**Hand-over after the visit to the woodland owners' cooperative**

They thin small stands where a tractor leaves ruts or does not fit between the trees. They want a tracked log carrier for one person on foot, with its own loading crane and a trailer. They expect us to build 150 a year. It should be middle-priced and repairable in a farm workshop.

What it has to do:

- Carry 500 kg on the carrier alone, or 1,000 kg of 3 m logs with the trailer. Now and then the logs are 4 m long.
- Pass a 1.3 m gap without the trailer and a 1.8 m strip road with it, steering straight and with the crane stowed.
- Weigh no more than 750 kg empty, trailer included.
- Keep the carrier's mean ground pressure below 25 kPa with 500 kg aboard.
- Work on 15° slopes, up and down, loaded and empty.
- Keep up with a brisk walker, 6 km/h.
- Stop and stay stopped when the operator lets go, even if the link from hand to brake has broken.
- Lift 150 kg close in, to either side, and reach lighter logs 1.8 m from the crane's post.
- Drag out logs lying 12 m away, with a straight pull of 5 kN. Tying the machine to a stump for this is acceptable.
- Run their log splitter, which needs 18 l/min of oil at 120 bar through 3/8 inch quick couplings. The crane may be parked meanwhile.
- Leave a place to hang spare ropes.

It lives outdoors, from -25 to +40 °C, in mud, snow and brash. They start engines by hand and do not want a battery to look after.

The designer's answer:

**What the brief loads onto the machine**

I budget 485 kg for the carrier and 100 kg for the trailer, so the full train is 1,585 kg. On 15°, with rolling resistance at a tenth of the weight, it needs 15.5 kN × (0.26 + 0.10) = 5.6 kN of pull. The bunk and the trailer's bolster each carry 500 kg, or 4.9 kN. The hardest case for the crane is the winch stalling against a stuck log.

**A short carrier and a trailer**

One long carrier could take both ends of the logs. With 1.5 t on 1.9 m of track at a friction of 0.7, turning on the spot takes 0.7 × 14.7 kN × 1.9 m / 4 = 4.9 kN m. The tracks can give about 4.4 kN × 0.7 m = 3.1 kN m. A short carrier with 750 mm between its first and last road wheels needs 0.7 × 9.7 × 0.75 / 4 = 1.3 kN m. So the carrier stays short, and the trailer takes the tail of the load.

Each track is 381 mm wide. The pressure is 9.7 kN / (2 × 0.381 × 0.75 m²) = 17 kPa. Four wheel stations a side hang in pairs on rockers, which follow uneven ground. The front rockers have a stop at level, so that the nose-heavy empty machine does not sink forward.

**One engine, two tracks**

Two hydrostatic motors would steer well, but they waste engine power on every climb. I take a 6.3 kW petrol engine with 19 N m, a belt variator that also acts as clutch, a gearbox and a differential. Swinging the tiller brakes the inner track.

- Two stages of 17 to 68 teeth give 16:1. At 3,600 rpm and 1:1 in the variator the sprockets turn at 225 rpm. Eight pitches of about 64 mm per turn make 6.9 km/h.
- In low gear, 19 × 3 × 16 = 912 N m, of which I count on 720 N m after losses. At 82 mm radius that is 8.8 kN against the 5.6 kN needed.
- The final teeth carry 720 / 0.102 = 7.1 kN on a 30 mm face, so the gears are case-hardened 16MnCr5.
- With the differential locked, one axle may take all the torque. Its weakest section is the 24.3 mm neck behind the spline, at 256 MPa in shear. Hence 42CrMo4, quenched and tempered.

**Brakes that are on by themselves**

A brake pulled on by hand fails when its cable breaks. Here a spring in a barrel on each side pushes the brake on with 176 N, and the lever at the grip draws it off. The bought disc brakes give 400 N m at 250 N, so the pair holds 563 N m, or 483 N m with worn linings and 151 N. Standing on 15° needs 4.0 kN × 0.082 m = 330 N m.

**The winch goes to the tail**

The splitter needs an oil pump anyway, and there is no battery for an electric winch, so the winch is hydraulic. The engine sits far forward. I estimate the empty carrier's centre of mass only 57 mm behind the first road wheel. Motor and rope weigh 15 kg; moving them 1.15 m forward to the mast would cost 36 mm of that. They hang on the tail instead.

The rope runs forward inside the spine to a sheave and rises through the hollow mast, so slewing does not disturb it. At 140 bar the motor gives 520 N m. That is 6.6 kN on a full drum of 79 mm radius and 10.9 kN on the first layer.

**A rope crane that limits itself**

A hydraulic loader would add cylinders and weight high up. A boom on two chains, slewed by hand, needs only the winch. Three box sections, 70, 60 and 50 mm, slide out by 985 mm.

The stalled winch bends the mast spindle with 6.6 kN × 1.13 m = 7.5 kN m. At 70 mm outside and 16 mm wall that is 245 MPa, under the 355 MPa at which S355 yields; fatigue at the weld to its foot is still to be calculated. A stall on the first layer would make it 245 × 10.9 / 6.6 = 405 MPa, past yield; the limit on the pull demanded below must prevent that.

The same pull sideways would overturn the machine, which I estimate tips at 2.1 kN with the boom right out. Two plunger valves sense whether the crane points straight back and the boom is in. If not, pressure falls to 35 bar and the pull to 1.65 kN on a full drum.

**Bunk and trailer**

The bunk swivels 45° either way on a 40 mm kingpin and tips about its rear edge to unload. A central drawbar would have to pass the winch, so two side rails reach forward to the bunk's ends. They hang on ball eyes, which let a rut twist the frame instead of bending the hinge shaft. Four tyres on two rocking bogies carry the rear.

**Making 150 a year**

Frames are laser-cut, bent or sawn steel, welded in simple jigs: no dies to pay for, and easy to mend. This asks for flat plates and stock box sections, with sleeves where bolts clamp the track beams and deck bearers. Two kinds of part earn patterns or moulds:

- The gearbox halves are sand-cast A356 with 2° of draft.
- The wheels are moulded PA6-GF30. Forty a machine makes 6,000 a year in three sizes.

Engine, variator, brakes, tracks, tyres, pump, valves, winch motor, hand winch and chains are bought.

**Hoses, cables and leads**

Winch hoses run inside the spine. Tiller cables loop over its hinge. The magneto feeds the spark, and the stop button earths it. A hand throttle holds engine speed for winching; with a gear in, its switch stops the engine.

**Order of assembly and service**

Weldments are coated before bushes and bearings go in. The gearbox is closed on the bench and bolted between the frame cheeks; the axles are pushed in afterwards, so an axle can be changed with the case shut. Running the idler 62 mm forward gives slack to change a track. The pump stands on posts on the engine flange and returns to the crankshaft's axis after a belt change.

**Check against the brief**

None of the changes demanded below is in the model that follows yet; they hold up its release.

- *Payload:* 1,000 kg of 3 m logs with the trailer puts 500 kg each on bunk and bolster. That frames and wheels bear this on rough ground isn't shown; their strength has to be worked out. The carrier alone would take 500 kg on its bunk, but as that is its only support, long logs drag their tails. With 4 m logs the guard limits how far forward they can lie if the bunk is still to swivel. About 69% then rests on the trailer, so the load must stay near 730 kg. The cooperative must say whether dragged tails and 730 kg will do.
- *Width:* met; 1.14 m over the stake tips, 1.55 m over the trailer's bolts.
- *Mass:* met at 585 kg budgeted. The pieces add up to nearer 650 kg, still inside 750 kg; to be weighed.
- *Ground pressure:* met, 17 kPa.
- *Slopes:* pull and brakes are sufficient. Climbing needs a track friction of 0.60, or 0.69 with 4 m logs, to be tested on wet ground. Whether the trailer's pull then lifts the carrier's nose is a balance yet to be drawn up. Downhill and empty it is missed: from about 5° the carrier rocks onto the sloping front of its tracks and its skid plate. With 500 kg on the bunk I expect that at about 19°, still to be tested; as tan 15° + 0.10 = tan 20°, a gentle stop on 15° is missed. With 4 m logs, which put less weight on the bunk, I expect it at about 11°, so that is missed too. With a tenth of g to spare for a gentle stop, the first road wheels must move at least 57 × ((tan 15° + 0.10) / tan 5° − 1) = 183 mm forward, which makes turning harder; the front rockers, their cross member and the run of the track have to be worked out for it. The empty carrier is then to be tested down a 15° slope.
- *Speed:* met, 6.9 km/h.
- *Stopping:* staying stopped is met by layout; a broken cable leaves its brake on. Stopping is missed, empty or with 500 kg aboard: a sharp stop can rock the carrier forward onto its skid plate. Even loaded, the brakes' 563 N m / 0.082 m = 6.9 kN makes 0.7 g, and it rocks at tan 19° = 0.34 g. The brakes must bite more gently and still stop the loaded train on 15°; how has to be worked out, and the longer stop is to be tested.
- *Lifting 150 kg:* to be tested. It needs 1.47 kN, and 1.65 kN leaves only 11% for the friction of three sheaves, so the 35 bar must be set anew along with the limits below.
- *Reach:* met, about 2.0 m with the boom low.
- *Dragging:* 20 m of rope, less 3 m inside the machine, covers 12 m. The 5 kN is reached at the drum with the boom in and straight back, but the pull is missed as long as a stall can overload the tether. The empty carrier rears over its rear rockers at about 1.6 kN, so its hand winch must tether it. At 5 kN the tether takes about (5 − 1.6) × 1.65 m / 1.17 m = 4.8 kN of the hand winch's 4.9 kN. A stall at 6.6 kN would overload it, one on the first layer far more. So the winch's pull must be limited to just above 5 kN at the hook, after the friction of three sheaves, on every layer, the hand winch must be stronger, and the winch, but not the splitter, must be denied full pressure until the tether is tight. How to limit and release the pull, and the size of the hand winch, have to be worked out; the tethered pull is then to be tested.
- *Splitter:* oil supply met with the crane parked; 21 l/min at 140 bar. The valve's order must still name 3/8 inch for its quick couplings. The spool has a detent, because a spring-centred one needs a hand on its lever, which nobody splitting alone can spare. The cooperative must confirm that the splitter has a two-hand valve of its own; without one the wedge would run on by itself.
- *Spare ropes:* met by a fixed arm on the mast.
- *Cold and heat:* to be tested.
- *Starting and repair:* no battery is needed, and a farm workshop can weld the frame. But the starter cord also turns the pump; its drag at -25 °C must be determined, and the oil or a way to uncouple the pump chosen to suit.
- *Price:* not costed; a costing at 150 a year must come before release.

Two weak spots remain. With nearly all the rope out, 35 bar still pulls 2.7 kN, above the sideways tipping load and the 1.6 kN at which the untethered carrier rears. A level pull to the side, with the boom right out and its tip 2.2 m up, tips the carrier at only 4.8 kN × 0.54 m / 2.2 m = 1.2 kN, less than the 150 kg lift needs. So the untethered pull must be limited on every layer, and further when the rope leads off level, at values to be worked out with that lift. And I estimate that an 8° rut twists the trailer frame to 240 MPa. How many such ruts its welds survive needs a fatigue sum, and the frame a more supple joint if they are too few.

design.py (build123d, millimetres) builds the pieces and their assembly, and ends with product, the parts list, where each made piece names the folder of its shop programs. Part 1 of 7:

FILE: design.py
"""Tracked forestry log carrier with rope crane, swivel bunk and bogie trailer."""

import functools
import math

from build123d import *


# The chassis has its origin on the sprocket axis: x rearward, z up, left side at -y.
TILT, AXLE_HEIGHT = 4, 332
CHASSIS = Pos(0, 0, AXLE_HEIGHT) * Rot(0, TILT, 0)
SIDES, HANDS = (-1, 1), ("left", "right")
CLEAR = {6: 6.6, 8: 9, 10: 11, 12: 13.5, 14: 15.5, 16: 17.5}
FLANGE_THREAD, CRANK_THREAD, FINE_PITCH = 7.94, 9.53, 1.5  # the engine's own threads are 5/16-24 and 3/8-24 UNF
HEX = {6: (10, 4), FLANGE_THREAD: (12.7, 5.2), 8: (13, 5.3), 10: (16, 6.4), 12: (18, 7.5), 14: (21, 8.8), 16: (24, 10)}
NUT = {8: (6.8, 9.2), 10: (8.4, 11.4), 12: (10.8, 14.4), 14: (12.8, 17), 16: (14.8, 19.6)}
WELD_GAP, PRESS, SEAT_FIT, SLIP, PLAY, END_PLAY, PAINTED_PLAY = 0.3, 0.03, 0.01, 0.06, 0.2, 1, 1.5
PIVOT, PIVOT_HOLE, PIVOT_SLEEVE, PIVOT_TUBE = 16, 16.4, 25, 44  # a pivot's bolt clamps a sleeve
SPRING_PIN, PIN_GROOVE, PIN_GROOVE_WIDTH = 8, 6.5, 3
BUSH = {16: (22, 20, 28, 3), 20: (26, 20, 32, 3), 25: (32, 20, 38, 3), 30: (36, 25, 42, 3), 40: (46, 25, 54, 4)}  # outside, length, flange, flange thickness; ISO 4379
PEG, PEG_LENGTH, STOP_HEAD, PIN_HOLE = 25, 34, 18, 12.5
WASHER, LARGE_WASHER = (40, 4), (56, 6)
KEY = {20: (6, 3.5, 2.8), 25.4: (6.35, 3.5, 3), 30: (8, 4, 3.3)}  # width, depth in the shaft and in the hub; DIN 6885, and 1/4 inch
KEY_HEIGHT, KEY_SLACK = {20: 6, 25.4: 6.35, 30: 7}, 0.1  # the slack is for hubs that slide
BEARINGS = {20: (47, 14), 25: (52, 15), 40: (68, 15)}  # 6204, 6205, 6008

# Tracks and running gear
TRACK_WIDTH, TRACK_Y, TRACK_PITCHES = 381, 350, 52
BELT, CLEAT, LUG_HEIGHT, LUG_WIDTH, LUG_ROW = 8, 14, 18, 26, 107.5
SPROCKET_R, SPROCKET_TEETH, SPROCKET_HUB, SPROCKET_LENGTH = 78, 8, 60, 76
SPROCKET_T, SPROCKET_GAP, GAP_FILLET = 20, 23.4, 10  # a gap is as wide as the path of a lug that rolls into it
LARGE_R, SMALL_R, IDLER_R, WHEEL_WIDTH = 120, 90, 65, 36
FIRST_WHEEL_X, WHEEL_PITCH = 345, 250
IDLER = (1385, -15)
HUB_D, HUB_BORE, HUB_LENGTH, WHEEL_AXLE = 62, 46, 106, 25
WHEEL_HUB, WHEEL_WEB, WHEEL_BORE = LUG_ROW - HUB_LENGTH / 2, 10, WHEEL_AXLE - 2 * PRESS
ROCKER_X, ROCKER_Z, ROCKER_T, ROCKER_GAP, ROCKER_PAD, ROCKER_HORN = (497, 983), -150, 8, 56, (40, 70, 8), 72
ROCKER_SWING = ((0, 10), (-10, 10))  # empty, the carrier stands on the stops of its front rockers
BEAM, BEAM_X, BEAM_Z = (70, 50, 3), (145, 1170), -15
CROSS, BEAM_SLEEVE, BEARER_SLEEVE = (60, 40, 4), (28, 5), (13.5, 2.3)  # sleeves keep the bolts from crushing the box sections
TAIL_END, TAIL_T, BEAM_CAP_T, IDLER_ARM_T, IDLER_BOLTS = 1288, 20, 8, 20, (1205, 1265)
IDLER_TRAVEL, JACK_DROP, JACK_FACE, JACK_BLOCK = (62, 14), 47, 30, 20  # 62 forward gives the slack that lifts the track's lugs over the wheels
AXLE, AXLE_SPACERS, AXLE_END, FLANGE_BOLTS, BEARING_PLATE_BOLTS = 30, (64, 36.5), 496, 117, (175, 395)
BRAKE_KEY_Y, BRAKE_KEY = 174, 56  # two keys, opposite each other
# A spring in a barrel on each cheek presses that side's brake on, and the dead man's cable draws it off
BRAKE_ARM, BRAKE_ARM_TIP, PUSH_ANGLE, BRAKE_RELEASE, BRAKE_WEAR = 100, 8, 40, 12, 6
BARREL_D, BARREL_Y, BARREL_START, BARREL_LIP, BARREL_BORE, BARREL_PLUG = 26, 151.5, 72, 10, 18.5, (20, 12)
PUSH_ROD_D, ROD_COLLAR, ROD_TAIL_D, ROD_THREAD, BRAKE_SPRING = 8, (18, 6), 12, 6, (17.5, 2.4, 86)  # the spring: outside, wire, fitted length

# Chassis
HALF, CHEEK_T, CHANNEL_T, SKID_T = 135, 6, 5, 3
OUTSIDE = HALF + CHEEK_T
SPINE_X, SPINE_Z, SPINE_T = (145, 1230), (-70, 142), 4
BEARER, BEARER_X, BEARER_LENGTH = (40, 40, 2), (345, 800, 970, 1205), 1020
DECK_Z, DECK_T, DECK_HALF, DECK_EDGE, DECK_X = 184, 2, 520, 42, (100, 235, 1440)
DECK_BOLTS = [(BEARER_X[k], s * 250) for k in (0, 1, 3) for s in SIDES]
SPINE_BOLTS, CHEEK_TAIL = [(x, z) for x in (170, 510) for z in (48, 116)], (540, 22, 140)  # the tail: end, lower and upper edge
NOSE_X, NOSE_Z, SHELF_T = -324, (68, 200), 8
NOSE_BOLTS = [(-368, 88), (-368, 180)]
ENGINE_BRIDGE_X, ENGINE_Z, ENGINE_BRIDGE_BOLTS = (-332, -95), 280, [(-305, 238), (-125, 238)]
MAST_BRIDGE_X, MAST_BRIDGE_Z, MAST_BRIDGE_T, MAST_BRIDGE_R, MAST_BRIDGE_BOLTS = (90, 255), 480, 8, 12, [(112, 420), (233, 420)]
SKID = [(-345, 58.5), (-418, 58.5), (-400, -40), (-200, -147), (135, -147), (220, -71.5), (300, -71.5)]
SKID_BOLTS = [(x, s * 85) for x in (-365, 275) for s in SIDES]
SKID_WING = [(-412, 16), (-350, 18), (-272, -46), (-330, -76), (-402, -40)]

# Engine and variator
CRANK, CRANK_D, INPUT = (-220, 413), 25.4, (-215, 130)
ENGINE_BOLTS = [(CRANK[0] + s * 98, y) for s in SIDES for y in (-75, 28)]
BELT_Y, DRIVER_R, DRIVEN_R, BELT_DEPTH = -185, 26.5, 91.5, 12
COVER = [(-300, 0), (-390, 120), (-318, 305), (-332, 465), (-262, 528), (-178, 528), (-120, 465), (-85, 130), (-140, 8)]
COVER_Y, COVER_DEPTH, COVER_T, COVER_POSTS = -255, 105, 2, [(-312, 260), (-243, 248), (-122, 260), (-285, 30)]
COVER_PLUG, COVER_PLUG_D = (-130, 173), 44

# Gearbox, 16 : 1 forward and 22.6 : 1 in reverse
MODULE, PINION, WHEEL, REVERSE, BACKLASH = 3, 17, 68, 24, 0.15
DIFF_MODULE, SUN, PLANET = 2, 30, 17
CASE_INSIDE, CASE_FLOOR, CASE_WALL, CASE_FLANGE, CASE_DRAFT = 110, 112, 6, 10, 2
GEAR_FACE, FORWARD_Y, SHIFT_TRAVEL, LOCK_TRAVEL = 18, -46, 44, 10
FINAL_Y, FINAL_FACE, FINAL_WEB, CAGE_WIDTH, CAGE_T = -12, 30, 17, 62, 20
SUN_HUB, PLANET_PIN, CAGE_POST_R, LOCK_DOG, LOCK_PIN_R, LOCK_TURN = 45, 12, 54, 10, 32, 90
TRUNNION, CAGE_BEARING, AXLE_BUSH, HUB_FLANGE_T = 43, 40, (32, 20), 12
SPLINE_MODULE, SPLINE_TEETH, SPLINE_D, SPLINE_LENGTH = 1.25, 22, 29.5, 46  # after DIN 5480, 30 x 1.25 x 22
SPLINE_NECK = (24.3, SPLINE_LENGTH + 14)  # the hob runs out here
LOCK_DISC_D, LOCK_DISC_T, LOCK_GAP = 74, 10, 80
POINT_OFFSET, POINT_RIDGE, TIP_BEVEL = 2.8, 0.3, 2  # teeth that slide into mesh have a roof of 90 degrees on their ends
SHIFT_RAIL, LOCK_RAIL, RAIL_D, DETENT_Y, NEUTRAL_Y, NEUTRAL_THREAD = (-256, 166), (-92, 92), 12, 165, 200, (10, 1)
SHIFT_FORK_Y, LOCK_FORK_Y, FORK_T = -33, 100.2, 8
INPUT_END, REVERSE_PIN, CLUSTER_SEAT = -236, 20, 36
REVERSE_PIN_D = REVERSE_PIN - 0.07  # pressing closes the bushes to 19.98 and 20.01, which leaves them 0.05 and 0.08 of play
BRAKE_BOLTS, CASE_BOLTS, OIL_PLUG, DRAIN = [(-72, 0), (72, 0)], [(-190, 25), (-150, 140)], (-30, 126), (-85, -52)
PAD_THREAD, PAD_HOLE = 16.5, 19.5
SEALS, SEAL_WIDTH, KNOB_Y = {20: 35, 30: 52}, 7, 260
LOCK_RAIL_END, LOCK_SPRING, LOCK_PLUG = 190, (11, 1.2, 35), (14, 12)  # the spring: outside, wire, fitted length

# Tiller and front post
STEER_X, STEER, STEER_RANGE, FOLD_AHEAD, FOLD_Z, FOLD_RANGE = -440, 20, 30, 70, 134, 100
STEERING = [-STEER_RANGE - STEER, STEER_RANGE - STEER]
YOKE_HEIGHT, YOKE_T, STEER_STOP_R, FOLD_STOP_R = 128, 6, 38, 46
CABLE_HOLES, CABLE_STOP_T, SHELF_STOP, CHEEK_STOP = [(-8, 11), (8, 11)], 8, (-405, 84), (-165, -112)
SLEEVE_D, SLEEVE_LENGTH, SECTOR_T = 50, 200, 12
TILLER_D, TILLER_WALL, TILLER_BEND = 42.4, 2.6, 130
TILLER = [(25, 0, 10), (-280, 0, -114), (-640, 0, -90), (-1200, 0, 95)]
POST, POST_FOOT, POST_LEAN, PLATFORM_X, PLATFORM_Z, PLATFORM_T = (50, 60, 5), (-356, 208), 7.5, (-645, -368), 715, 6
PLATFORM_HALF, PLATFORM_DEPTH = 50, 60
HAND_WINCH_BOLTS, HAND_CRANK, CRANK_ANGLE, ROLLER = [(-615, 0), (-470, 0)], (-590, 777), -66, (-385, 728)
STRUT_X, STRUT_Y, STRUT_Z, STRUT_LUG_T, STRUT_LUG_HALF = -425, -30, 795, 8, 20  # the strut leads the guy's pull from the post's head back into the mast socket
GUSSET_X, GUSSET_T, LEAD_GUIDE_T, LEAD_GUIDE_BOLTS, LEAD_WINDOW = POST_FOOT[0] - 16, 8, 3, [(-62, 245), (-100, 226)], (-118, 274)
# The dead man's lever at the handle: pressed on the grip, it draws both brakes off, and its cables lie near dead centre
DEAD_MAN, DEAD_MAN_SWING, DEAD_MAN_PIN, DEAD_MAN_T, DEAD_MAN_BRACKET_T = (-250, 75), 45, 10, 4, 6
BRAKE_EYE_R, BRAKE_EYE_ANGLE, DEAD_MAN_STOP_ANGLE, HANDLE_STOP, LOCK_LEVER = 40, 18, -120, (-128, 1), (-84, 52)
LEVER_SPRING_EYE, LEVER_SPRING_ANCHOR, LEVER_SPRING, LEVER_SPRING_Y, BRAKE_CABLE_Y = (66, 24), (-100, 0), (12, 1.6), 22, 11
CABLE_LEVER_BOLTS, CABLE_LEVER_SWING, SPOOL_LEVER = 20, 40, (-135, 700)

# Guard, oil tank and winch
GUARD_X, GUARD_HALF, GUARD_Z, GUARD_D, GUARD_BEND, GUARD_T = 277, 485, (268, 785), 33.7, 75, 3
GUARD_FACE = GUARD_X - GUARD_T / 2
GUARD_BRACKET_Z, GUARD_BRACKET_T, GUARD_BOLT_Y, GUARD_WALL = (530, 735), 4, 62, 2.6
LUG_REACH, LUG_T = 36, 6
GUARD_FOOT = (GUARD_X - GUARD_D / 2 - LUG_REACH, GUARD_Z[0])
STAY_D, STAY_WALL, STAY_BEND, STAY_Y, STAY_KNEE_Z, STAY_FOOT_Z = 25, 2.5, 90, GUARD_HALF - LUG_T, 462, 385
STAY_TOP = (GUARD_FOOT[0], 655)
TANK_X, TANK_Y, TANK_Z, TANK_T, TANK_BACK, TANK_LID = -40, (-420, -220), (292, 700), 2, 3, 8
TANK_BOLTS, TOOLBOX_BOLTS = [(-198, 330), (-198, 660), (-390, 726)], [(260, 720), (380, 720), (320, 480)]
FILTER, SUCTION = (170, -340), (-350, 328)
HAND_THROTTLE = (20, -245)  # on the tank's lid, beside the valve
PUMP_Y, VALVE_Z, VALVE, LEVER_LEAN = -330, 540, (-190, -258), 20
VALVE_FOOT_Z, VALVE_PAD_T, VALVE_FOOT_BOLTS, VALVE_SHELF_Y = 440, 12, [(-280, 462), (-280, 488)], (-312, -230)
# The pump stands on three posts on the engine's own flange, SAE J609 A: pilot 41.3, four bolts on 92
PTO_Y, PTO_PILOT, PTO_BOLTS, PUMP_PLATE_T, PUMP_PILOT, COUPLING_GUARD = -120, 41.3, 92, 8, 32, (60.3, 56, 2)
PUMP_POSTS, PUMP_POST_D, POST_SPIGOT = [(-88, -52), (88, -52), (0, 100)], 20, 15
# The winch hangs on the tail of the spine, where it balances the engine; its rope runs forward to a sheave under the mast
DRUM, DRUM_Y, DRUM_CORE, DRUM_FLANGE, DRUM_FLANGE_T, ROPE_PACK, ROPE_HALF = (1346, 42), -96, 88.9, 190, 8, 164, 24
BULKHEAD_T, WINCH_FOOT_T, WINCH_BRACKET_T, MOTOR_Y, MOTOR_SHOULDER = 10, 8, 12, -50, 13
WINCH_FOOT_BOLTS, WINCH_HOSES_Y, WINCH_CABLE_Y = [(y, DRUM[1] + s * 75) for y in (-20, 100) for s in SIDES], 45, 105
SHEAVE_BEAM, FOOT_SHEAVE_Z = (232, 60), 150
ROPE_LENGTH, ROPE_PER_DEGREE = 20000, math.radians((ROPE_PACK + DRUM_CORE) / 4)  # the mean of seven layers
MOTOR_BOLTS, MOTOR_PILOT, MOTOR_SHAFT = 106, 82.5, 30  # SAE A flange

# Crane
MAST_X, SOCKET, SOCKET_TOP, COLLAR_T = 190, (90, 90, 5), 825, 12
# With the boom drawn in, the winch stalled on a full drum asks 7.5 kN m of the mast: 245 MPa in the spindle.
# On the first layer it would be 405 MPa, past yield; the winch's pull has yet to be limited
SPINDLE, SPINDLE_WALL, MAST_BUSH, BUSH_FLANGE, SLEW, SLEW_PEG_R = 70, 16, 78, 6, 90, 97
SLEW_PIN_R, SLEW_STEP, SLEW_PIN_LIFT, PLUNGER_THREAD, PLUNGER_NOSE = 66, 30, 15, 20, 24
# Two plunger valves feel whether the crane points straight back and its boom is drawn in; only then does the winch get its full pressure
FEELER_THREAD, FEELER_D, FEELER_OUT, FEELER_STROKE, FEELER_SEAT = 14, 6, 7, 4, (70, 32, 8)
FEELER_NOSES, FEELER_PRESSED, SLEW_FEELER_Z, SPINDLE_FLAT = (14, 36), (0.5, 3), 545, (2.5, 20)  # at the mast and at the boom; the flat: depth, length
MAST_FOOT_Z = SOCKET_TOP + COLLAR_T + BUSH_FLANGE
MAST, MAST_TOP, CROSSBAR, CROSSBAR_LENGTH = (75, 75, 5), 1140, (60, 60, 4), 380
BOOM_PIVOT, BOOM_ANGLE, BOOM_RANGE, BOOM_RISE, BOOM_TUBE_D = (345, 895), 31, (-12, 8), 53, 36
OUTER_BOOM, MIDDLE_BOOM, INNER_BOOM = (70, 70, 4), (60, 60, 4), (50, 50, 4)
BOOM_ROOT, BOOM_ENDS, BOOM_TRAVEL, BOOM_PINS = 10, (520, 760, 860), (370, 615), (480, 725)
HEAD_T, HEAD_CHAIN, HEAD_EYE = 8, (48, 140), 140
SHEAVE_D, SHEAVE_WIDTH, ROPE_R, BLOCK_GAP, BLOCK_SPACER_D, SHEAVE_LUG_T = 90, 20, 42, 24, 30, 10
MAST_SHEAVE, TIP_SHEAVE, TIP_GAP, BLOCK_CHEEK_T = (MAST_X + ROPE_R, 1255), (1118, 1400), 32, 5
ROPE_GUIDE, ROPE_GUIDE_T, ROPE_GUIDE_RANGE, ROPE_GUIDE_LOBE = (95, -30), 3, 80, (56, 8)  # length and angle at rest; the lobes: reach and radius
CHAIN_CATCH, CHAIN_WIRE, CHAIN_WIDTH, CHAIN_LINKS, CHAIN_TAIL = (178, 150, 1240), 6, 22, 21, 10
KEEPER_D, KEEPER = 8, (16, 12)  # a pin beside and above each notch, whose head keeps the link from climbing out
ARM, ARM_Z, ARM_YAW, ARM_RISE, ARM_LENGTH, ARM_DROOP = (50, 50, 3), 1105, -22, 10, 530, 44
GUY_RING, GUY_HOLE, HOOK_DROP = (118, 1165), 44, 80

# Bunk
KINGPIN_X, KINGPIN, SWIVEL_RANGE, SWIVEL_PEG_R, WEAR_T, TURNTABLE_T = 885, 40, 45, 95, 8, 12
TURNTABLE_Z = DECK_Z + WEAR_T
SWIVEL_HALF, HINGE, HINGE_D, TIP_RANGE, TIP_STOP_R = 235, (960, 258), 30, 55, 45
BUNK, BUNK_Z, TOOTH_HEIGHT, BLADE_T = (60, 80, 4), 312, 22, 8
STAKE, STAKE_Y, STAKE_LEAN, STAKE_FLARE, STAKE_LENGTH, STAKE_TIP = (60, 50, 3), 450, 7, 9, 446, 150
STAKE_FOOT, HEEL_T, STAKE_PLUG_T, STAKE_EAR_T, PACKER_T, HITCH_LUG_T = 60, 8, 5, 6, 1, 10
STAKE_FORK = BUNK[0] + 2 * PACKER_T
LATCH_PIVOT, LATCH_PEG, LATCH_PEG_D, LATCH_RANGE, LATCH_T = (795, 228), (795, 310), 16, 20, 10
LATCH_STOP_R, LATCH_STOP_ANGLE, LATCH_PIN, LATCH_SPRING_EYE, LATCH_SPRING_ANCHOR = 45, 14, (22, -6), (-4, 45), (95, 0)  # from the pivot
LATCH_SPRING, LATCH_SPRING_Y = (16, 2.2), -212

# Trailer, measured from the ground
RAIL, RAIL_Y, RAIL_KNEE, RAIL_END = (50, 60, 3), 470, (1370, 595), (3140, 358)
HITCH_RANGE, TRAILER_CROSS_X, LASHING_X, SLOT_PIN_X = 15, 2030, 1950, 2130
BOGIE_X, BOGIE_SPAN, BOGIE_Y, BOGIE_GAP, BOGIE_T, BOGIE_RANGE, BOGIE_PEG_R = 3180, 570, 645, 200, 10, 25, 62
TYRE_R, TYRE_WIDTH = 205, 165
BOLSTER, BOLSTER_HALF, BOLSTER_Z, LEG_Y = (80, 80, 3), 522, 360, (400, 522)
STAKE_SOCKET, SOCKET_Y, SOCKET_HEIGHT, REAR_STAKE, REAR_STAKE_OUT, REAR_STAKE_GRIP = (70, 70, 4), 485, 390, (60, 60, 3), 245, 45
ROLLER_POCKETS = (15, 190)
TRAILER_CROSS, HITCH_EYE_D, HITCH_EYE_WIDTH = (50, 40, 3), 70, 26
BALL_EYE, BALL_D, BALL_WIDTH = (55, 20), 47, 32  # spherical plain bearing ISO 12240-1, series G, 30 x 55 x 32
RAIL_COLLAR_X, RAIL_COLLAR_T, RAIL_BOLT_X = 1720, 10, 1755
DEFLECTOR_AHEAD, DEFLECTOR_T, DEFLECTOR_BAR = 60, 5, (30, 40, 2)
LOG_D, THIN_LOG_D, LOG_LENGTH, LOG_AHEAD, UNLOAD = 210, 130, 4000, 265, 2200


# Places

def side(x, y, z, turn=0):
    """A sketch in x and z, whose own z points to the left."""
    return Pos(x, y, z) * Rot(90, 0, 0) * Rot(0, 0, turn)


FLIP = Rot(180, 0, 0)


def outward(s, x, y, z, turn=0):
    """At y from the middle on side s, with z pointing away from the middle."""
    return side(x, s * y, z, turn) * (FLIP if s > 0 else Pos())


def inward(s, x, y, z, turn=0):
    return outward(-s, x, -y, z, turn)


def along(x, y, z, rise=0, yaw=0):
    """For a bar whose own x rises and swings by these angles."""
    return Pos(x, y, z) * Rot(0, 0, yaw) * Rot(0, -rise, 0)


def across(x, y=0, z=0):
    """A sketch in y and z, whose own z points rearward."""
    return Location(Plane((x, y, z), x_dir=(0, 1, 0), z_dir=(1, 0, 0)))


def plates(y, t, x=0, z=0):
    """Two plates of thickness t whose inner faces lie y from the middle."""
    return [side(x, -y, z), side(x, y + t, z)]


def wings(x, z, t):
    """Two plates of thickness t across the machine, each with its own x pointing away from the middle."""
    return [across(x, 0, z) * Rot(0, 90 - 90 * s, 0) * Pos(0, 0, -t / 2) for s in SIDES]


def polar(r, angle, about=(0, 0)):
    return (about[0] + r * math.cos(math.radians(angle)), about[1] + r * math.sin(math.radians(angle)))


def bearing_of(a, b):
    return math.degrees(math.atan2(b[1] - a[1], b[0] - a[0]))


def less(a, b):
    return (a[0] - b[0], a[1] - b[1])


def turned_by(point, angle):
    return polar(math.hypot(*point), bearing_of((0, 0), point) + angle)


def on_chassis(x, z):
    return turned_by((x, z - AXLE_HEIGHT), TILT)


def on_ground(x, z):
    x, z = turned_by((x, z), -TILT)
    return (x, z + AXLE_HEIGHT)


def apex(a, ra, b, rb):
    """The point that lies ra from a and rb from b, to the right of the line from a to b."""
    d = math.dist(a, b)
    return polar(ra, bearing_of(a, b) - math.degrees(math.acos((ra * ra + d * d - rb * rb) / (2 * ra * d))), a)


def meshed(centre, teeth, mate, mate_teeth, mate_turn):
    """How far a gear is turned so that its teeth lie in the gaps of its mate."""
    line = bearing_of(mate, centre)
    return line + 180 + 180 / teeth + (line - mate_turn) * mate_teeth / teeth


def tan(angle):
    return math.tan(math.radians(angle))


def cos(angle):
    return math.cos(math.radians(angle))


def sin(angle):
    return math.sin(math.radians(angle))


WHEEL_RADII = (LARGE_R, SMALL_R, SMALL_R, SMALL_R, IDLER_R)
STATIONS = [on_chassis(FIRST_WHEEL_X + k * WHEEL_PITCH, BELT + CLEAT + r) for k, r in enumerate(WHEEL_RADII[:4])] + [IDLER]
STAGE = MODULE * (PINION + WHEEL) / 2
LAY = apex(INPUT, STAGE, (0, 0), STAGE)
CLUSTER = apex(INPUT, MODULE * (PINION + REVERSE) / 2, LAY, STAGE)
PLANET_R = DIFF_MODULE * (SUN + PLANET) / 2
PLANET_SPREAD = math.degrees(math.asin(DIFF_MODULE * PLANET / 2 / PLANET_R))
PLANET_HOLES = [polar(PLANET_R, a + s * PLANET_SPREAD) for a in (0, 120, 240) for s in SIDES]
CAGE_POSTS = [polar(CAGE_POST_R, a) for a in (60, 180, 300)]
CAGE_Y = FINAL_Y + CAGE_WIDTH
PUSH_TIP = polar(BRAKE_ARM, PUSH_ANGLE)
ROD_COLLAR_AT = BARREL_START + BARREL_LIP + BRAKE_WEAR  # from the tip of the brake's arm
BARREL_LENGTH = BARREL_LIP + BRAKE_WEAR + ROD_COLLAR[1] + BRAKE_SPRING[2] + BARREL_PLUG[1]
WINCH_YAW = bearing_of((MAST_X, 0), (DRUM[0], DRUM_Y))  # the drum stands square to its rope, whose fleet angle is then 1.1 degrees either way
POST_LENGTH = (PLATFORM_Z - PLATFORM_T - POST_FOOT[1]) / cos(POST_LEAN)
HITCH = on_ground(*HINGE)
NECK_RISE, RAIL_FALL = bearing_of(HITCH, RAIL_KNEE), -bearing_of(RAIL_KNEE, RAIL_END)
DEFLECTOR_PIVOT = (BOGIE_X - BOGIE_SPAN / 2 - DEFLECTOR_AHEAD, TYRE_R)
BOGIE_OUTSIDE = BOGIE_Y + BOGIE_GAP / 2 + BOGIE_T


def rail_height(x):
    return RAIL_KNEE[1] - (x - RAIL_KNEE[0]) * tan(RAIL_FALL)


SLOT_PIN = (SLOT_PIN_X, rail_height(SLOT_PIN_X))


# Sketch and feature helpers; each adds to the sketch or part that is being built

def corner_edges(points, radii, closed=True):
    """Lines through the points, with an arc of the given radius in each corner."""
    points, spans = [Vector(*p) for p in points], []
    for k, (p, r) in enumerate(zip(points, radii)):
        if not r or not closed and k in (0, len(points) - 1):
            spans.append((p, None, p))
            continue
        a, b = (points[k - 1] - p).normalized(), (points[(k + 1) % len(points)] - p).normalized()
        half = a.get_angle(b) / 2
        spans.append((p + a * (r / tan(half)), p + (a + b).normalized() * (r / sin(half) - r), p + b * (r / tan(half))))
    edges = []
    for k, (start, middle, end) in enumerate(spans):
        if middle is not None:
            edges.append(Edge.make_three_point_arc(start, middle, end))
        following = spans[(k + 1) % len(spans)][0]
        if (closed or k < len(spans) - 1) and (following - end).length > 1e-6:
            edges.append(Edge.make_line(end, following))
    return edges


def face_of(edges):
    face = Face(Wire(edges))
    return face if face.normal_at().Z > 0 else -face


def outline(points, r=0, mode=Mode.ADD):
    """A polygon with rounded corners; a third number gives a corner its own radius."""
    add(face_of(corner_edges([p[:2] for p in points], [p[2] if len(p) > 2 else r for p in points])), mode=mode)


def hull_edges(circles, grow=0):
    """The band round circles (x, y, r) that are listed anticlockwise."""
    circles = [(x, y, r + grow) for x, y, r in circles]
    normals = [bearing_of(a, b) - math.degrees(math.acos((a[2] - b[2]) / math.dist(a[:2], b[:2]))) for a, b in zip(circles, circles[1:] + circles[:1])]
    edges = []
    for k, c in enumerate(circles):
        start, following = normals[k - 1], circles[(k + 1) % len(circles)]
        sweep = (normals[k] - start) % 360
        edges.append(Edge.make_three_point_arc(*(polar(c[2], start + sweep * f, c) for f in (0, 0.5, 1))))
        edges.append(Edge.make_line(polar(c[2], normals[k], c), polar(following[2], normals[k], following)))
    return edges


def hull(*circles, grow=0, mode=Mode.ADD):
    add(face_of(hull_edges(circles, grow)), mode=mode)


def strip(points, t, r):
    """The section of a sheet of thickness t, bent along these points of its middle with inner radius r."""
    ways = [bearing_of(a, b) for a, b in zip(points, points[1:])]
    turns = [0, *((b - a + 180) % 360 - 180 for a, b in zip(ways, ways[1:])), 0]
    faces = [[(*polar(t / 2 / cos(turn / 2), way + turn / 2 + 90 * s, p), (r + t * (s * turn < 0)) * bool(turn)) for p, way, turn in zip(points, ways[:1] + ways, turns)] for s in SIDES]
    outline(faces[0] + faces[1][::-1])


def holes(d, points):
    with Locations(*points):
        Circle(d / 2, mode=Mode.SUBTRACT)


def slots(length, width, points, turn=0):
    with Locations(*points):
        SlotOverall(length, width, rotation=turn, mode=Mode.SUBTRACT)


def stop_slot(radius, start, end, peg, about=(0, 0)):
    """An arc slot, 1 wider than its peg, whose ends the peg meets at these angles."""
    inset = math.degrees(0.5 / radius)
    start, end, half = start + inset, end - inset, (peg + 1) / 2
    arcs = [[polar(radius + s * half, a, about) for a in (start, (start + end) / 2, end)[::s]] for s in (1, -1)]
    tips = [polar(half, a + 90 * s, polar(radius, a, about)) for a, s in ((end, 1), (start, -1))]
    corners = (arcs[0], (arcs[0][2], tips[0], arcs[1][0]), arcs[1], (arcs[1][2], tips[1], arcs[0][0]))
    add(face_of([Edge.make_three_point_arc(*c) for c in corners]), mode=Mode.SUBTRACT)


def rod(a, b, d, mode=Mode.ADD):
    a, b = Vector(*a), Vector(*b)
    add(Solid.make_cylinder(d / 2, (b - a).length, Plane(a, z_dir=b - a)), mode=mode)


def bore(a, b, d):
    rod(a, b, d, Mode.SUBTRACT)


def cross_holes(d, points):
    """Holes right through, along y, at these x and z."""
    for x, z in points:
        bore((x, -1000, z), (x, 1000, z), d)


def upright_holes(d, points):
    for x, y in points:
        bore((x, y, -1000), (x, y, 1000), d)


def block(x, y, z, r=0, place=Pos(), mode=Mode.ADD):
    solid = Solid.make_box(x[1] - x[0], y[1] - y[0], z[1] - z[0], Plane((x[0], y[0], z[0])))
    add(place * (solid.fillet(r, solid.edges()) if r else solid), mode=mode)


def spun(profile, r=0, place=Pos(), mode=Mode.ADD):
    """A profile of radii and heights, revolved about z."""
    edges = corner_edges([(p[0], 0, p[1]) for p in profile], [p[2] if len(p) > 2 else r for p in profile])
    add(place * Solid.revolve(Face(Wire(edges)), 360, Axis.Z), mode=mode)


def stepped(outside, inside=(), edge=0.5):
    """The profile of a turned piece from its steps (diameter, up to z), with chamfered ends."""
    def wall(steps, way):
        starts = [0] + [z for d, z in steps]
        points = [p for (d, z), z0 in zip(steps, starts) for p in ((d / 2, z0), (d / 2, z))]
        (r0, _), (r1, z1) = points[0], points[-1]
        return [(r0 + way * edge, 0), (r0, edge), *points[1:-1], (r1, z1 - edge), (r1 + way * edge, z1)]
    return wall(outside, -1) + (wall(inside, 1)[::-1] if inside else [(0, outside[-1][1]), (0, 0)])


def box_bar(section, length, start=(0, 0), end=(0, 0), begin=0):
    """A square or oblong tube along x; each end is cut at a mitre (about z) and a bevel (about y)."""
    w, h, wall = section
    with BuildSketch(Plane.YZ.offset(begin - 100)) as ring:
        RectangleRounded(w, h, 2 * wall)
        RectangleRounded(w - 2 * wall, h - 2 * wall, wall, mode=Mode.SUBTRACT)
    extrude(ring.sketch, amount=length + 200)
    for x, (mitre, bevel), keep in ((begin, start, Keep.TOP), (begin + length, end, Keep.BOTTOM)):
        split(bisect_by=Plane((x, 0, 0), z_dir=(1, -tan(mitre), -tan(bevel))), keep=keep)


def round_bar(d, length, wall=0):
    rod((0, 0, 0), (0, 0, length), d)
    if wall:
        bore((0, 0, 0), (0, 0, length), d - 2 * wall)


def bent_tube(points, d, wall, radius):
    path = Wire(corner_edges(points, [radius] * len(points), closed=False))
    with BuildSketch(Plane(points[0], z_dir=Vector(*points[1]) - Vector(*points[0]))) as ring:
        Circle(d / 2)
        if wall:
            Circle(d / 2 - wall, mode=Mode.SUBTRACT)
    sweep(ring.sketch, path)


def channel(x, half, top, depth, t, r):
    """A bent channel along x with its web at z = top and legs that hang down by depth (or stand up, if negative)."""
    middle = top - math.copysign(t / 2, depth)
    with BuildSketch(Plane.YZ.offset(x[0])) as section:
        strip([(t / 2 - half, top - depth), (t / 2 - half, middle), (half - t / 2, middle), (half - t / 2, top - depth)], t, r)
    extrude(section.sketch, amount=x[1] - x[0])


def tooth_angle(module, teeth, r):
    """Half the angle that an involute tooth of 20 degrees takes at that radius."""
    pitch = module * teeth / 2
    roll = math.acos(min(pitch * cos(20) / r, 1))
    return math.degrees((math.pi * module / 2 - BACKLASH) / (2 * pitch) + tan(20) - math.radians(20) - math.tan(roll) + roll)


def cut_teeth(module, teeth, z0, z1):
    """Involute teeth of 20 degrees, the first on +x, cut into a blank between two heights."""
    pitch, half_angle = module * teeth / 2, functools.partial(tooth_angle, module, teeth)
    base, root, tip = pitch * cos(20), pitch - 1.25 * module, pitch + module + 0.2
    low = max(base, root)
    radii = [low + (tip - low) * f * f for f in (0, 0.3, 0.5, 0.7, 0.85, 1)]
    flanks = [[polar(r, half_angle(r)) for r in radii], [polar(r, 360 / teeth - half_angle(r)) for r in radii]]
    feet = [polar(root, half_angle(root)), polar(root, 180 / teeth), polar(root, 360 / teeth - half_angle(root))]
    edges = [Edge.make_spline([Vector(*p) for p in flank]) for flank in flanks]
    edges += [Edge.make_three_point_arc(*feet), Edge.make_three_point_arc(flanks[0][-1], polar(tip, 180 / teeth), flanks[1][-1])]
    if base > root:
        edges += [Edge.make_line(feet[0], flanks[0][0]), Edge.make_line(feet[2], flanks[1][0])]
    gap = Solid.extrude(Pos(0, 0, z0) * Face(Wire.combine(edges)[0]), (0, 0, z1 - z0))
    with Locations(*[Rot(0, 0, k * 360 / teeth) for k in range(teeth)]):
        add(gap, mode=Mode.SUBTRACT)


def pointing_span(teeth):
    """From where to where, along a tooth, its end is pointed."""
    pitch = MODULE * teeth / 2
    return pitch - (1 if teeth == PINION else MODULE), pitch + MODULE + 1


def point_teeth(teeth, z, way):
    """A V-groove on each side of every tooth's end at that height; way is the side that the face looks to."""
    (start, end), depth = pointing_span(teeth), POINT_OFFSET - POINT_RIDGE / 2
    vee = Face(Wire.make_polygon([(start, 0, -depth), (start, depth + 0.1, 0.1), (start, -depth - 0.1, 0.1)]))
    groove = Solid.extrude(vee, (end - start, 0, 0)) + Solid.make_cone(0, depth + 0.1, depth + 0.1, Plane((start, 0, -depth)))
    face = Pos(0, 0, z) * (Pos() if way > 0 else FLIP)
    for s in SIDES:
        with Locations(*[face * Rot(0, 0, k * 360 / teeth) * Pos(0, s * POINT_OFFSET) for k in range(teeth)]):
            add(groove, mode=Mode.SUBTRACT)


def spline_outline():
    """The hole that slides on an axle's spline."""
    pitch = SPLINE_MODULE * SPLINE_TEETH / 2
    flank = [(r, tooth_angle(SPLINE_MODULE, SPLINE_TEETH, r) + math.degrees(0.08 / r)) for r in (pitch - 1, pitch, pitch + SPLINE_MODULE)]
    return [polar(r, k * 360 / SPLINE_TEETH + s * a) for k in range(SPLINE_TEETH) for s in SIDES for r, a in flank[::-s]]


def spline_hole(length):
    with BuildSketch() as hole:
        outline(spline_outline())
    extrude(hole.sketch, amount=length, mode=Mode.SUBTRACT)


def hub_keyway(d, z0, z1, slack=0, turn=0):
    width, _, depth = KEY[d]
    block((0, d / 2 + depth), (-(width + slack) / 2, (width + slack) / 2), (z0, z1), place=Rot(0, 0, turn), mode=Mode.SUBTRACT)


def shaft_keyways(d, seats, way=1):
    """Keyways on +x, or on -x; a seat is the middle and the length of its key."""
    width, depth, _ = KEY[d]
    with BuildSketch(Plane.YZ.offset(way * (d / 2 - depth))) as pockets:
        for z, length in seats:
            with Locations((0, z)):
                SlotOverall(length, width, rotation=90)
    extrude(pockets.sketch, amount=way * (depth + 1), mode=Mode.SUBTRACT)


def tapped_end(thread, z, way):
    """A blind thread in a shaft's end, 2 diameters deep, with its drilled run-out."""
    core = thread - {6: 1, 8: 1.25, 10: 1.5, 16: 2}[thread]
    deep = 2 * thread
    profile = [(0, 0), (thread / 2, 0), (thread / 2, deep), (core / 2, deep), (core / 2, deep + 6), (0, deep + 6 + core / 2 / tan(70))]
    spun([(r, z + way * h) for r, h in profile], mode=Mode.SUBTRACT)


def plain_shaft(d, length, thread=0, ends=(1, -1)):
    spun(stepped([(d, length)], edge=1))
    for way in ends if thread else ():
        tapped_end(thread, 0 if way > 0 else length, way)


def bush_tube(d, pin, length):
    """Short tubes are bored right through; long ones keep their drawn bore between two seats."""
    seat, depth = BUSH[pin][0], BUSH[pin][1] - BUSH[pin][3] + 1
    return stepped([(d, length)], [(seat, depth), (seat - 2, length - depth), (seat, length)] if length > 3 * depth else [(seat, length)])


def pivot_sleeve(length):
    return stepped([(PIVOT_SLEEVE, length)], [(16.5, length)])


def coil(spring, length):
    """A coil spring at its fitted length."""
    round_bar(spring[0], length, spring[1])


def hooked_length(spring, pins):
    return math.dist(*pins) + PIN_GROOVE + spring[1]


def hooked_coil(spring, pins):
    """A tension spring at its fitted length, with the eyes of its hooks."""
    length, eye = hooked_length(spring, pins), (PIN_GROOVE + spring[1]) / 2
    coil(spring, length)
    cross_holes(SPRING_PIN, [(0, eye), (0, length - eye)])


# Chassis

def make_spine():
    with BuildPart() as p:
        channel(SPINE_X, HALF, SPINE_Z[0], SPINE_Z[0] - SPINE_Z[1], SPINE_T, 8)
        with BuildSketch(Plane.XZ):
            with Locations(*[(x, BEAM_Z) for x in ROCKER_X]):
                RectangleRounded(CROSS[0] + WELD_GAP, CROSS[1] + WELD_GAP, 2 * CROSS[2])
            with Locations((660, 55), (1095, 55)):
                SlotOverall(190, 90)  # lightening windows
        extrude(amount=HALF, both=True, mode=Mode.SUBTRACT)
        cross_holes(CLEAR[16], SPINE_BOLTS)
        upright_holes(CLEAR[8], SKID_BOLTS[2:])
        upright_holes(110, [(x, 0) for x in (400, 640, 830, 1140)])  # mud drains
    return p.part


def make_cross_member():
    with BuildPart() as p:
        box_bar(CROSS, 2 * TRACK_Y - BEAM[0])
    return p.part


def make_track_beam():
    with BuildPart() as p:
        box_bar(BEAM, BEAM_X[1] - BEAM_X[0])
        cross_holes(BEAM_SLEEVE[0] + WELD_GAP, [(x - BEAM_X[0], 0) for x in BEARING_PLATE_BOLTS])
    return p.part


def make_beam_sleeve():
    with BuildPart() as p:
        round_bar(BEAM_SLEEVE[0], BEAM[0], BEAM_SLEEVE[1])
    return p.part


ROCKER_DROP = BEAM_Z - BEAM[1] / 2 - ROCKER_Z


def make_rocker_bracket():
    with BuildPart() as p:
        with BuildSketch():
            outline([(-48, ROCKER_DROP), (-22, -26, 20), (22, -26, 20), (48, ROCKER_DROP)])
            holes(PIVOT_HOLE, [(0, 0)])
        extrude(amount=6)
    return p.part


def make_rocker_pad():
    with BuildPart() as p:
        with BuildSketch():
            RectangleRounded(*ROCKER_PAD[:2], 3)
        extrude(amount=ROCKER_PAD[2])
    return p.part


TAIL_HALF = BEAM[1] / 2 - BEAM[2] - WELD_GAP


def make_tail_plate():
    """It reaches into the track beam; the idler arm lies against its outer face."""
    end, begin, foot = TAIL_END - IDLER[0], BEAM_X[1] - 60 - IDLER[0], JACK_BLOCK / 2 - JACK_DROP
    with BuildPart() as p:
        with BuildSketch():
            outline([(begin, -TAIL_HALF), (end - 75, -TAIL_HALF), (end - 30, foot), (end, foot), (end, TAIL_HALF), (begin, TAIL_HALF)], 3)
            holes(CLEAR[16], [(x - IDLER[0], 0) for x in IDLER_BOLTS])
        extrude(amount=TAIL_T)
    return p.part


def make_beam_cap():
    """Its window holds the tail plate, and lets the idler arm slide in beside it."""
    near, far, half = -(IDLER_ARM_T + WELD_GAP) / 2 - TAIL_T, IDLER_ARM_T / 2 + PAINTED_PLAY, TAIL_HALF + WELD_GAP / 2
    with BuildPart() as p:
        with BuildSketch():
            RectangleRounded(BEAM[0] + 6, BEAM[1] + 10, 6)
            outline([(near, -half), (far, -half), (far, half), (near, half)], mode=Mode.SUBTRACT)
        extrude(amount=BEAM_CAP_T)
    return p.part


def make_deck_bearer():
    with BuildPart() as p:
        box_bar(BEARER, BEARER_LENGTH, begin=-BEARER_LENGTH / 2)
        upright_holes(BEARER_SLEEVE[0] + WELD_GAP, [(y, 0) for x, y in DECK_BOLTS[:2]])
    return p.part


def make_bearer_sleeve():
    with BuildPart() as p:
        round_bar(BEARER_SLEEVE[0], BEARER[1], BEARER_SLEEVE[1])
    return p.part


def make_kingpin_seat():
    with BuildPart() as p:
        with BuildSketch():
            RectangleRounded(BEARER_X[2] - BEARER_X[1] - BEARER[0], 2 * HALF, 3)
            holes(KINGPIN + WELD_GAP, [(0, 0)])
            holes(PEG + WELD_GAP, [(0, SWIVEL_PEG_R)])
        extrude(amount=12)
    return p.part


KINGPIN_Z = DECK_Z - DECK_T - 12
KINGPIN_BOSS = 40
KINGPIN_LENGTH = TURNTABLE_Z + KINGPIN_BOSS + BUSH[KINGPIN][3] + END_PLAY - KINGPIN_Z


def make_kingpin():
    with BuildPart() as p:
        plain_shaft(KINGPIN - SLIP, KINGPIN_LENGTH, 16, ends=(-1,))
    return p.part


def make_stop_peg():
    with BuildPart() as p:
        round_bar(PEG, PEG_LENGTH)
    return p.part


def make_deck():
    nose, corner, rear = DECK_X
    r = DECK_T
    inset, notch = r + DECK_T, OUTSIDE + 8
    half = [(300, notch), (nose + inset, notch), (nose + inset, 300), (corner, DECK_HALF - inset), (rear - inset, DECK_HALF - inset)]
    edge = [(x, -y) for x, y in half] + half[::-1]
    with BuildPart() as p:
        with BuildSketch(Plane.XY.offset(-DECK_T)):
            outline(edge)
            holes(CLEAR[8], DECK_BOLTS)
            holes(KINGPIN + 4, [(KINGPIN_X, 0)])
            holes(PEG + 4, [(KINGPIN_X, SWIVEL_PEG_R)])
        extrude(amount=DECK_T)
        for a, b in zip(edge[1:-2], edge[2:-1]):
            way = Vector(*less(b, a)).normalized()
            with BuildSketch(Plane(Vector(*b) - way * 2, x_dir=(way.Y, -way.X, 0), z_dir=-way)):
                strip([(-5, -DECK_T / 2), (inset - DECK_T / 2, -DECK_T / 2), (inset - DECK_T / 2, -DECK_EDGE)], DECK_T, r)
            extrude(amount=math.dist(a, b) - 4)
    return p.part


def make_cheek():
    """The brake's barrel is welded into the slanted slot; the window above it gives a spanner room."""
    end, low, high = CHEEK_TAIL
    barrel, window = (polar(BARREL_START + at, PUSH_ANGLE + 90, PUSH_TIP) for at in (BARREL_LENGTH / 2, BARREL_LENGTH + 18))
    chord = 2 * math.sqrt((BARREL_D / 2) ** 2 - (BARREL_Y - OUTSIDE) ** 2)
    with BuildPart() as p:
        with BuildSketch():
            outline([(-392, 55), (-380, -35), (-195, -135), (120, -135), (135, low), (end, low), (end, high), (310, high, 30), (255, 225), (255, 462), (80, 462), (50, 360), (50, 272), (-335, 272), (-392, 200)], 12)
            holes(CLEAR[10], ENGINE_BRIDGE_BOLTS + BRAKE_BOLTS + CASE_BOLTS + [GUARD_FOOT])
            holes(CLEAR[12], NOSE_BOLTS)
            holes(CLEAR[16], SPINE_BOLTS + MAST_BRIDGE_BOLTS)
            holes(50, [(0, 0), OIL_PLUG])
            holes(34, [INPUT, SHIFT_RAIL, LOCK_RAIL])
            with Locations(barrel):
                Rectangle(BARREL_LENGTH + WELD_GAP, chord + WELD_GAP, rotation=PUSH_ANGLE + 90, mode=Mode.SUBTRACT)
            holes(44, [window])
            holes(85, [(-110, -70)])  # lightening holes
            holes(70, [(-315, 100), (-225, -50)])
        extrude(amount=CHEEK_T)
    return p.part


BRAKE_BARREL = stepped([(BARREL_D, BARREL_LENGTH)], [(PUSH_ROD_D + 0.3, BARREL_LENGTH)])
BARREL_THREAD, BARREL_POINT = BARREL_PLUG[1] + 2 * FINE_PITCH, BARREL_LIP - BARREL_BORE / 2 / tan(70)


def make_brake_barrel():
    with BuildPart() as p:
        spun(BRAKE_BARREL)
        spun([(0, BARREL_POINT), (BARREL_BORE / 2, BARREL_LIP), (BARREL_BORE / 2, BARREL_LENGTH), (0, BARREL_LENGTH)], mode=Mode.SUBTRACT)
        bore((0, 0, BARREL_LENGTH - BARREL_THREAD), (0, 0, BARREL_LENGTH), BARREL_PLUG[0])
    return p.part


ROD_NOSE = ROD_COLLAR_AT - BRAKE_ARM_TIP
PUSH_ROD_LENGTH = ROD_NOSE + ROD_COLLAR[1] + BRAKE_SPRING[2] - BRAKE_RELEASE
PUSH_ROD = stepped([(PUSH_ROD_D, ROD_NOSE), (ROD_COLLAR[0], ROD_NOSE + ROD_COLLAR[1]), (ROD_TAIL_D, PUSH_ROD_LENGTH)])


def make_push_rod():
    """The spring stands on its collar, and the cable's end is screwed into its tail."""
    with BuildPart() as p:
        spun(PUSH_ROD)
        tapped_end(ROD_THREAD, PUSH_ROD_LENGTH, -1)
    return p.part


def make_brake_spring():
    with BuildPart() as p:
        coil(BRAKE_SPRING, BRAKE_SPRING[2])
    return p.part


def make_skid_plate():
    with BuildPart() as p:
        with BuildSketch(Plane.XZ):
            strip(SKID, SKID_T, 6)
        extrude(amount=HALF - 1, both=True)
        for x, y in SKID_BOLTS:
            z = SKID[0][1] if x < 0 else SKID[-1][1]
            bore((x, y, z - 3), (x, y, z + 3), CLEAR[8])
    return p.part


def make_skid_wing():
    """It closes the corner between cheek and skid plate."""
    with BuildPart() as p:
        with BuildSketch():
            outline(SKID_WING, 8)
        extrude(amount=SKID_T)
    return p.part


def make_engine_bridge():
    with BuildPart() as p:
        channel(ENGINE_BRIDGE_X, HALF, ENGINE_Z, 62, CHANNEL_T, 6)
        cross_holes(CLEAR[10], ENGINE_BRIDGE_BOLTS)
        with BuildSketch(Plane.XY.offset(ENGINE_Z)):
            with Locations(*ENGINE_BOLTS):
                SlotOverall(21, CLEAR[10], rotation=90)  # slots line the belt up
            with Locations((CRANK[0], 0)):
                SlotOverall(170, 110, rotation=90)
        extrude(amount=-CHANNEL_T, mode=Mode.SUBTRACT)
    return p.part


# Running gear

TRACK_LOOP = [(*STATIONS[k], WHEEL_RADII[k]) for k in (0, 3, 4)] + [(0, 0, SPROCKET_R)]

def make_track():
    line = Wire(hull_edges(TRACK_LOOP, BELT / 2))
    first = line.param_at_point(polar(SPROCKET_R + BELT / 2, 180 - 180 / SPROCKET_TEETH))  # a lug in a gap of the sprocket

    def at(k):
        along = (first + k / TRACK_PITCHES) % 1
        return Pos(line.position_at(along)) * Rot(0, 0, bearing_of((0, 0), tuple(line.tangent_at(along))))

    def bar(foot, top, height, z0, z1):
        corners = [(-foot / 2, 0), (foot / 2, 0), (top / 2, height), (-top / 2, height)]
        return Solid.extrude(Pos(0, 0, z0) * face_of(corner_edges(corners, [0] * 4)), (0, 0, z1 - z0))

    edge, middle = TRACK_WIDTH / 2, 62
    cleats = [(bar(26, 9, -CLEAT - BELT / 2, *z), shift) for z, shift in (((-edge, -middle), 0), ((middle, edge), 0), ((-middle + 8, middle - 8), 0.5))]
    lugs = [bar(24, 10, LUG_HEIGHT + BELT / 2, s * LUG_ROW - LUG_WIDTH / 2, s * LUG_ROW + LUG_WIDTH / 2) for s in SIDES]
    with BuildPart() as p:
        with BuildSketch():
            hull(*TRACK_LOOP, grow=BELT)
            hull(*TRACK_LOOP, mode=Mode.SUBTRACT)
        extrude(amount=edge, both=True)
        add([at(k + shift) * cleat for cleat, shift in cleats for k in range(TRACK_PITCHES)] + [at(k) * lug for lug in lugs for k in range(TRACK_PITCHES)])
    return p.part


def road_wheel(radius):
    """A dished wheel, open and ribbed on its inner side, with 0.7 degrees of draft from the web."""
    hub, rim, back, draft = WHEEL_BORE / 2, radius - 4, 2 + WHEEL_WIDTH, tan(0.7)
    web = (WHEEL_WEB - 1.75, WHEEL_WEB + 1.75)
    spun([(hub, 0), (hub + 3.4, 0), (hub + 3.6, web[0]), (rim, web[0]), (rim + 0.2, 2), (radius - 1.5, 2), (radius - 6.5 * draft, 3.5), (radius, WHEEL_WEB), (radius - 28 * draft, back),
          (rim + 26 * draft, back), (rim, web[1]), (hub + 3.6, web[1]), (hub + 3, WHEEL_HUB), (hub, WHEEL_HUB)])
    faces = [Pos((hub + radius) / 2, 0, z) * Face.make_rect(radius - hub - 4, t) for z, t in ((WHEEL_WEB + 1, 3), (back - 4, 2.4))]
    rib = Solid.make_loft([face.outer_wire() for face in faces], ruled=True)
    add([Rot(0, 0, 22.5 + 45 * k) * rib for k in range(8)])


def make_large_wheel():
    with BuildPart() as p:
        road_wheel(LARGE_R)
    return p.part


def make_small_wheel():
    with BuildPart() as p:
        road_wheel(SMALL_R)
    return p.part


def make_idler_wheel():
    with BuildPart() as p:
        road_wheel(IDLER_R)
    return p.part


WHEEL_SEAT, WHEEL_BEARING = BEARINGS[WHEEL_AXLE]
HUB_TUBE = stepped([(HUB_D, HUB_LENGTH)], [(WHEEL_SEAT - SEAT_FIT, WHEEL_BEARING), (HUB_BORE, HUB_LENGTH - WHEEL_BEARING), (WHEEL_SEAT - SEAT_FIT, HUB_LENGTH)])
WHEEL_AXLE_LENGTH = HUB_LENGTH + 4 * WHEEL_HUB - 1


def make_hub_tube():
    with BuildPart() as p:
        spun(HUB_TUBE)
    return p.part


def make_hub_spacer():
    with BuildPart() as p:
        round_bar(33.7, HUB_LENGTH - 2 * WHEEL_BEARING, 4)
    return p.part


def make_wheel_axle():
    with BuildPart() as p:
        plain_shaft(WHEEL_AXLE, WHEEL_AXLE_LENGTH, 10)
    return p.part


def make_end_washer():
    with BuildPart() as p:
        with BuildSketch():
            Circle(WASHER[0] / 2)
            holes(CLEAR[10], [(0, 0)])
        extrude(amount=WASHER[1])
    return p.part


def make_large_washer():
    with BuildPart() as p:
        with BuildSketch():
            Circle(LARGE_WASHER[0] / 2)
            holes(CLEAR[16], [(0, 0)])
        extrude(amount=LARGE_WASHER[1])
    return p.part


def rocker(number):
    """Two hub eyes, and two horns that meet the pads under the track beam at the ends of the swing."""
    front, rear = (less(s, (ROCKER_X[number], ROCKER_Z)) for s in STATIONS[2 * number:2 * number + 2])
    horns = [(s * ROCKER_HORN, (ROCKER_DROP - ROCKER_PAD[2] - 8 - s * ROCKER_HORN * sin(a)) / cos(a), 8) for s, a in zip(SIDES, ROCKER_SWING[number])]
    with BuildSketch() as plate:
        hull((*front, 41), (*rear, 41), *horns[::-1])
        holes(HUB_D + WELD_GAP, [front, rear])
        holes(PIVOT_TUBE + WELD_GAP, [(0, 0)])
        slots(110, 32, [(0, 50)])
    extrude(plate.sketch, amount=ROCKER_T)


def make_front_rocker():
    with BuildPart() as p:
        rocker(0)
    return p.part


def make_rear_rocker():
    with BuildPart() as p:
        rocker(1)
    return p.part


ROCKER_TUBE_LENGTH = ROCKER_GAP - 2 * BUSH[PIVOT_SLEEVE][3] - END_PLAY
ROCKER_TUBE, ROCKER_SLEEVE = bush_tube(PIVOT_TUBE, PIVOT_SLEEVE, ROCKER_TUBE_LENGTH), pivot_sleeve(ROCKER_GAP)


def make_rocker_tube():
    with BuildPart() as p:
        spun(ROCKER_TUBE)
    return p.part


def make_rocker_sleeve():
    with BuildPart() as p:
        spun(ROCKER_SLEEVE)
    return p.part


def make_idler_arm():
    slot = (IDLER_BOLTS[0] - IDLER[0] - IDLER_TRAVEL[1], IDLER_BOLTS[1] - IDLER[0] + IDLER_TRAVEL[0])
    front, half, foot = slot[0] - 21, TAIL_HALF - 0.7, -JACK_DROP - 13
    with BuildPart() as p:
        with BuildSketch():
            outline([(front, -half), (-JACK_FACE, -half), (-JACK_FACE, foot), (0, foot), (20, -half), (20, half), (front, half)], 6)
            Circle(42)
            holes(HUB_D + WELD_GAP, [(0, 0)])
            slots(slot[1] - slot[0] + CLEAR[16], CLEAR[16], [(sum(slot) / 2, 0)])
        extrude(amount=IDLER_ARM_T)
    return p.part


def make_jack_block():
    with BuildPart() as p:
        with Locations((JACK_BLOCK / 2, 0, 0)):
            Box(JACK_BLOCK, IDLER_ARM_T + 2 * TAIL_T, JACK_BLOCK)
        bore((0, 0, 0), (JACK_BLOCK, 0, 0), 12)
    return p.part


def make_bearing_plate():
    with BuildPart() as p:
        with BuildSketch():
            hull((-FLANGE_BOLTS / 2, 0, 15), (0, 0, 42), (BEARING_PLATE_BOLTS[1], BEAM_Z, 24), (0, 0, 42))
            holes(44, [(0, 0)])
            holes(CLEAR[14], [(s * FLANGE_BOLTS / 2, 0) for s in SIDES])
            holes(CLEAR[16], [(x, BEAM_Z) for x in BEARING_PLATE_BOLTS])
        extrude(amount=8)
    return p.part


SPROCKET_BOSS = stepped([(SPROCKET_HUB, SPROCKET_LENGTH)], [(AXLE + PRESS, SPROCKET_LENGTH)])


def make_sprocket_hub():
    with BuildPart() as p:
        spun(SPROCKET_BOSS)
        hub_keyway(AXLE, 0, SPROCKET_LENGTH)
    return p.part


def make_sprocket_wheel():
    """The flanks of a gap are parallel: they bear on a lug at its root, and don't push the belt outward."""
    half, mouth, root = SPROCKET_GAP / 2, SPROCKET_R + 6, SPROCKET_R - LUG_HEIGHT - 3
    with BuildPart() as p:
        with BuildSketch() as wheel:
            Circle(SPROCKET_R)
            for k in range(SPROCKET_TEETH):
                corners = [turned_by(corner, (k + 0.5) * 360 / SPROCKET_TEETH) for corner in ((root, half), (root, -half), (mouth, -half), (mouth, half))]
                outline([(*corner, r) for corner, r in zip(corners, (GAP_FILLET, GAP_FILLET, 0, 0))], mode=Mode.SUBTRACT)
            fillet([v for v in wheel.vertices() if math.hypot(v.X, v.Y) > SPROCKET_R - 0.01 and abs(v.Y) > 0.01], 2)
            holes(SPROCKET_HUB + WELD_GAP, [(0, 0)])
        extrude(amount=SPROCKET_T)
    return p.part


def make_sprocket_disc():
    with BuildPart() as p:
        with BuildSketch():
            Circle(SPROCKET_R)
            holes(SPROCKET_HUB + WELD_GAP, [(0, 0)])
            holes(28, [polar(55, 45 * k) for k in range(8)])
        extrude(amount=5)
    return p.part


def make_axle_spacer():
    with BuildPart() as p:
        round_bar(38, AXLE_SPACERS[0], 3.6)
    return p.part


def make_outer_spacer():
    with BuildPart() as p:
        round_bar(38, AXLE_SPACERS[1], 3.6)
    return p.part


# Gearbox. The gears run in an oil bath; the milled split faces are closed with liquid flange sealant

CASE_ROOM = [(0, 0, 110), (*OIL_PLUG, 22), (*SHIFT_RAIL, 22), (*CLUSTER, 45), (*LAY, 110)]
CASE_SHAFTS = [((0, 0), CAGE_BEARING), (LAY, 25), (INPUT, 20)]
CASE_SEALS = {1: {CAGE_BEARING: SEALS[AXLE], 20: SEALS[20]}, -1: {CAGE_BEARING: SEALS[AXLE]}}
PIN_SEATS, PIN_DEPTH = {1: REVERSE_PIN_D + 0.02, -1: REVERSE_PIN_D - PRESS}, HALF - 7
CASE_SPLIT = CASE_FLOOR * tan(CASE_DRAFT)
CASE_EDGE = CASE_SPLIT + CASE_WALL + 18
CASE_RIM = Wire(hull_edges(CASE_ROOM, CASE_SPLIT + CASE_WALL + 9))
CASE_SCREWS = [tuple(CASE_RIM.position_at(k / 10))[:2] for k in range(10)]
CASE_DOWELS = [tuple(CASE_RIM.position_at(f))[:2] for f in (0.05, 0.55)]
CASE_PADS = BRAKE_BOLTS + CASE_BOLTS
CASE_PLUGS, CASE_GUIDES = {1: [OIL_PLUG, DRAIN], -1: [OIL_PLUG]}, {1: [], -1: [SHIFT_RAIL, LOCK_RAIL]}
CASE_FLAT = CASE_ROOM[0][2] + CASE_EDGE - 2  # where the runner is milled off
GUIDE_SPIGOT, RAIL_CORD, RAIL_GLAND = 20, 2, (15.3, 2, 4.7)  # the O-ring's groove: diameter, from, to


def case_shell(s, grow, z0, z1, r=0):
    """The room's outline, grown and drafted from the split face, with its far end rounded."""
    solid = Solid.make_loft([Pos(0, 0, s * z) * Wire(hull_edges(CASE_ROOM, grow - abs(z) * tan(CASE_DRAFT))) for z in (z0, z1)], ruled=True)
    return solid.fillet(r, solid.faces().sort_by(Axis.Z)[-1 if s > 0 else 0].edges()) if r else solid
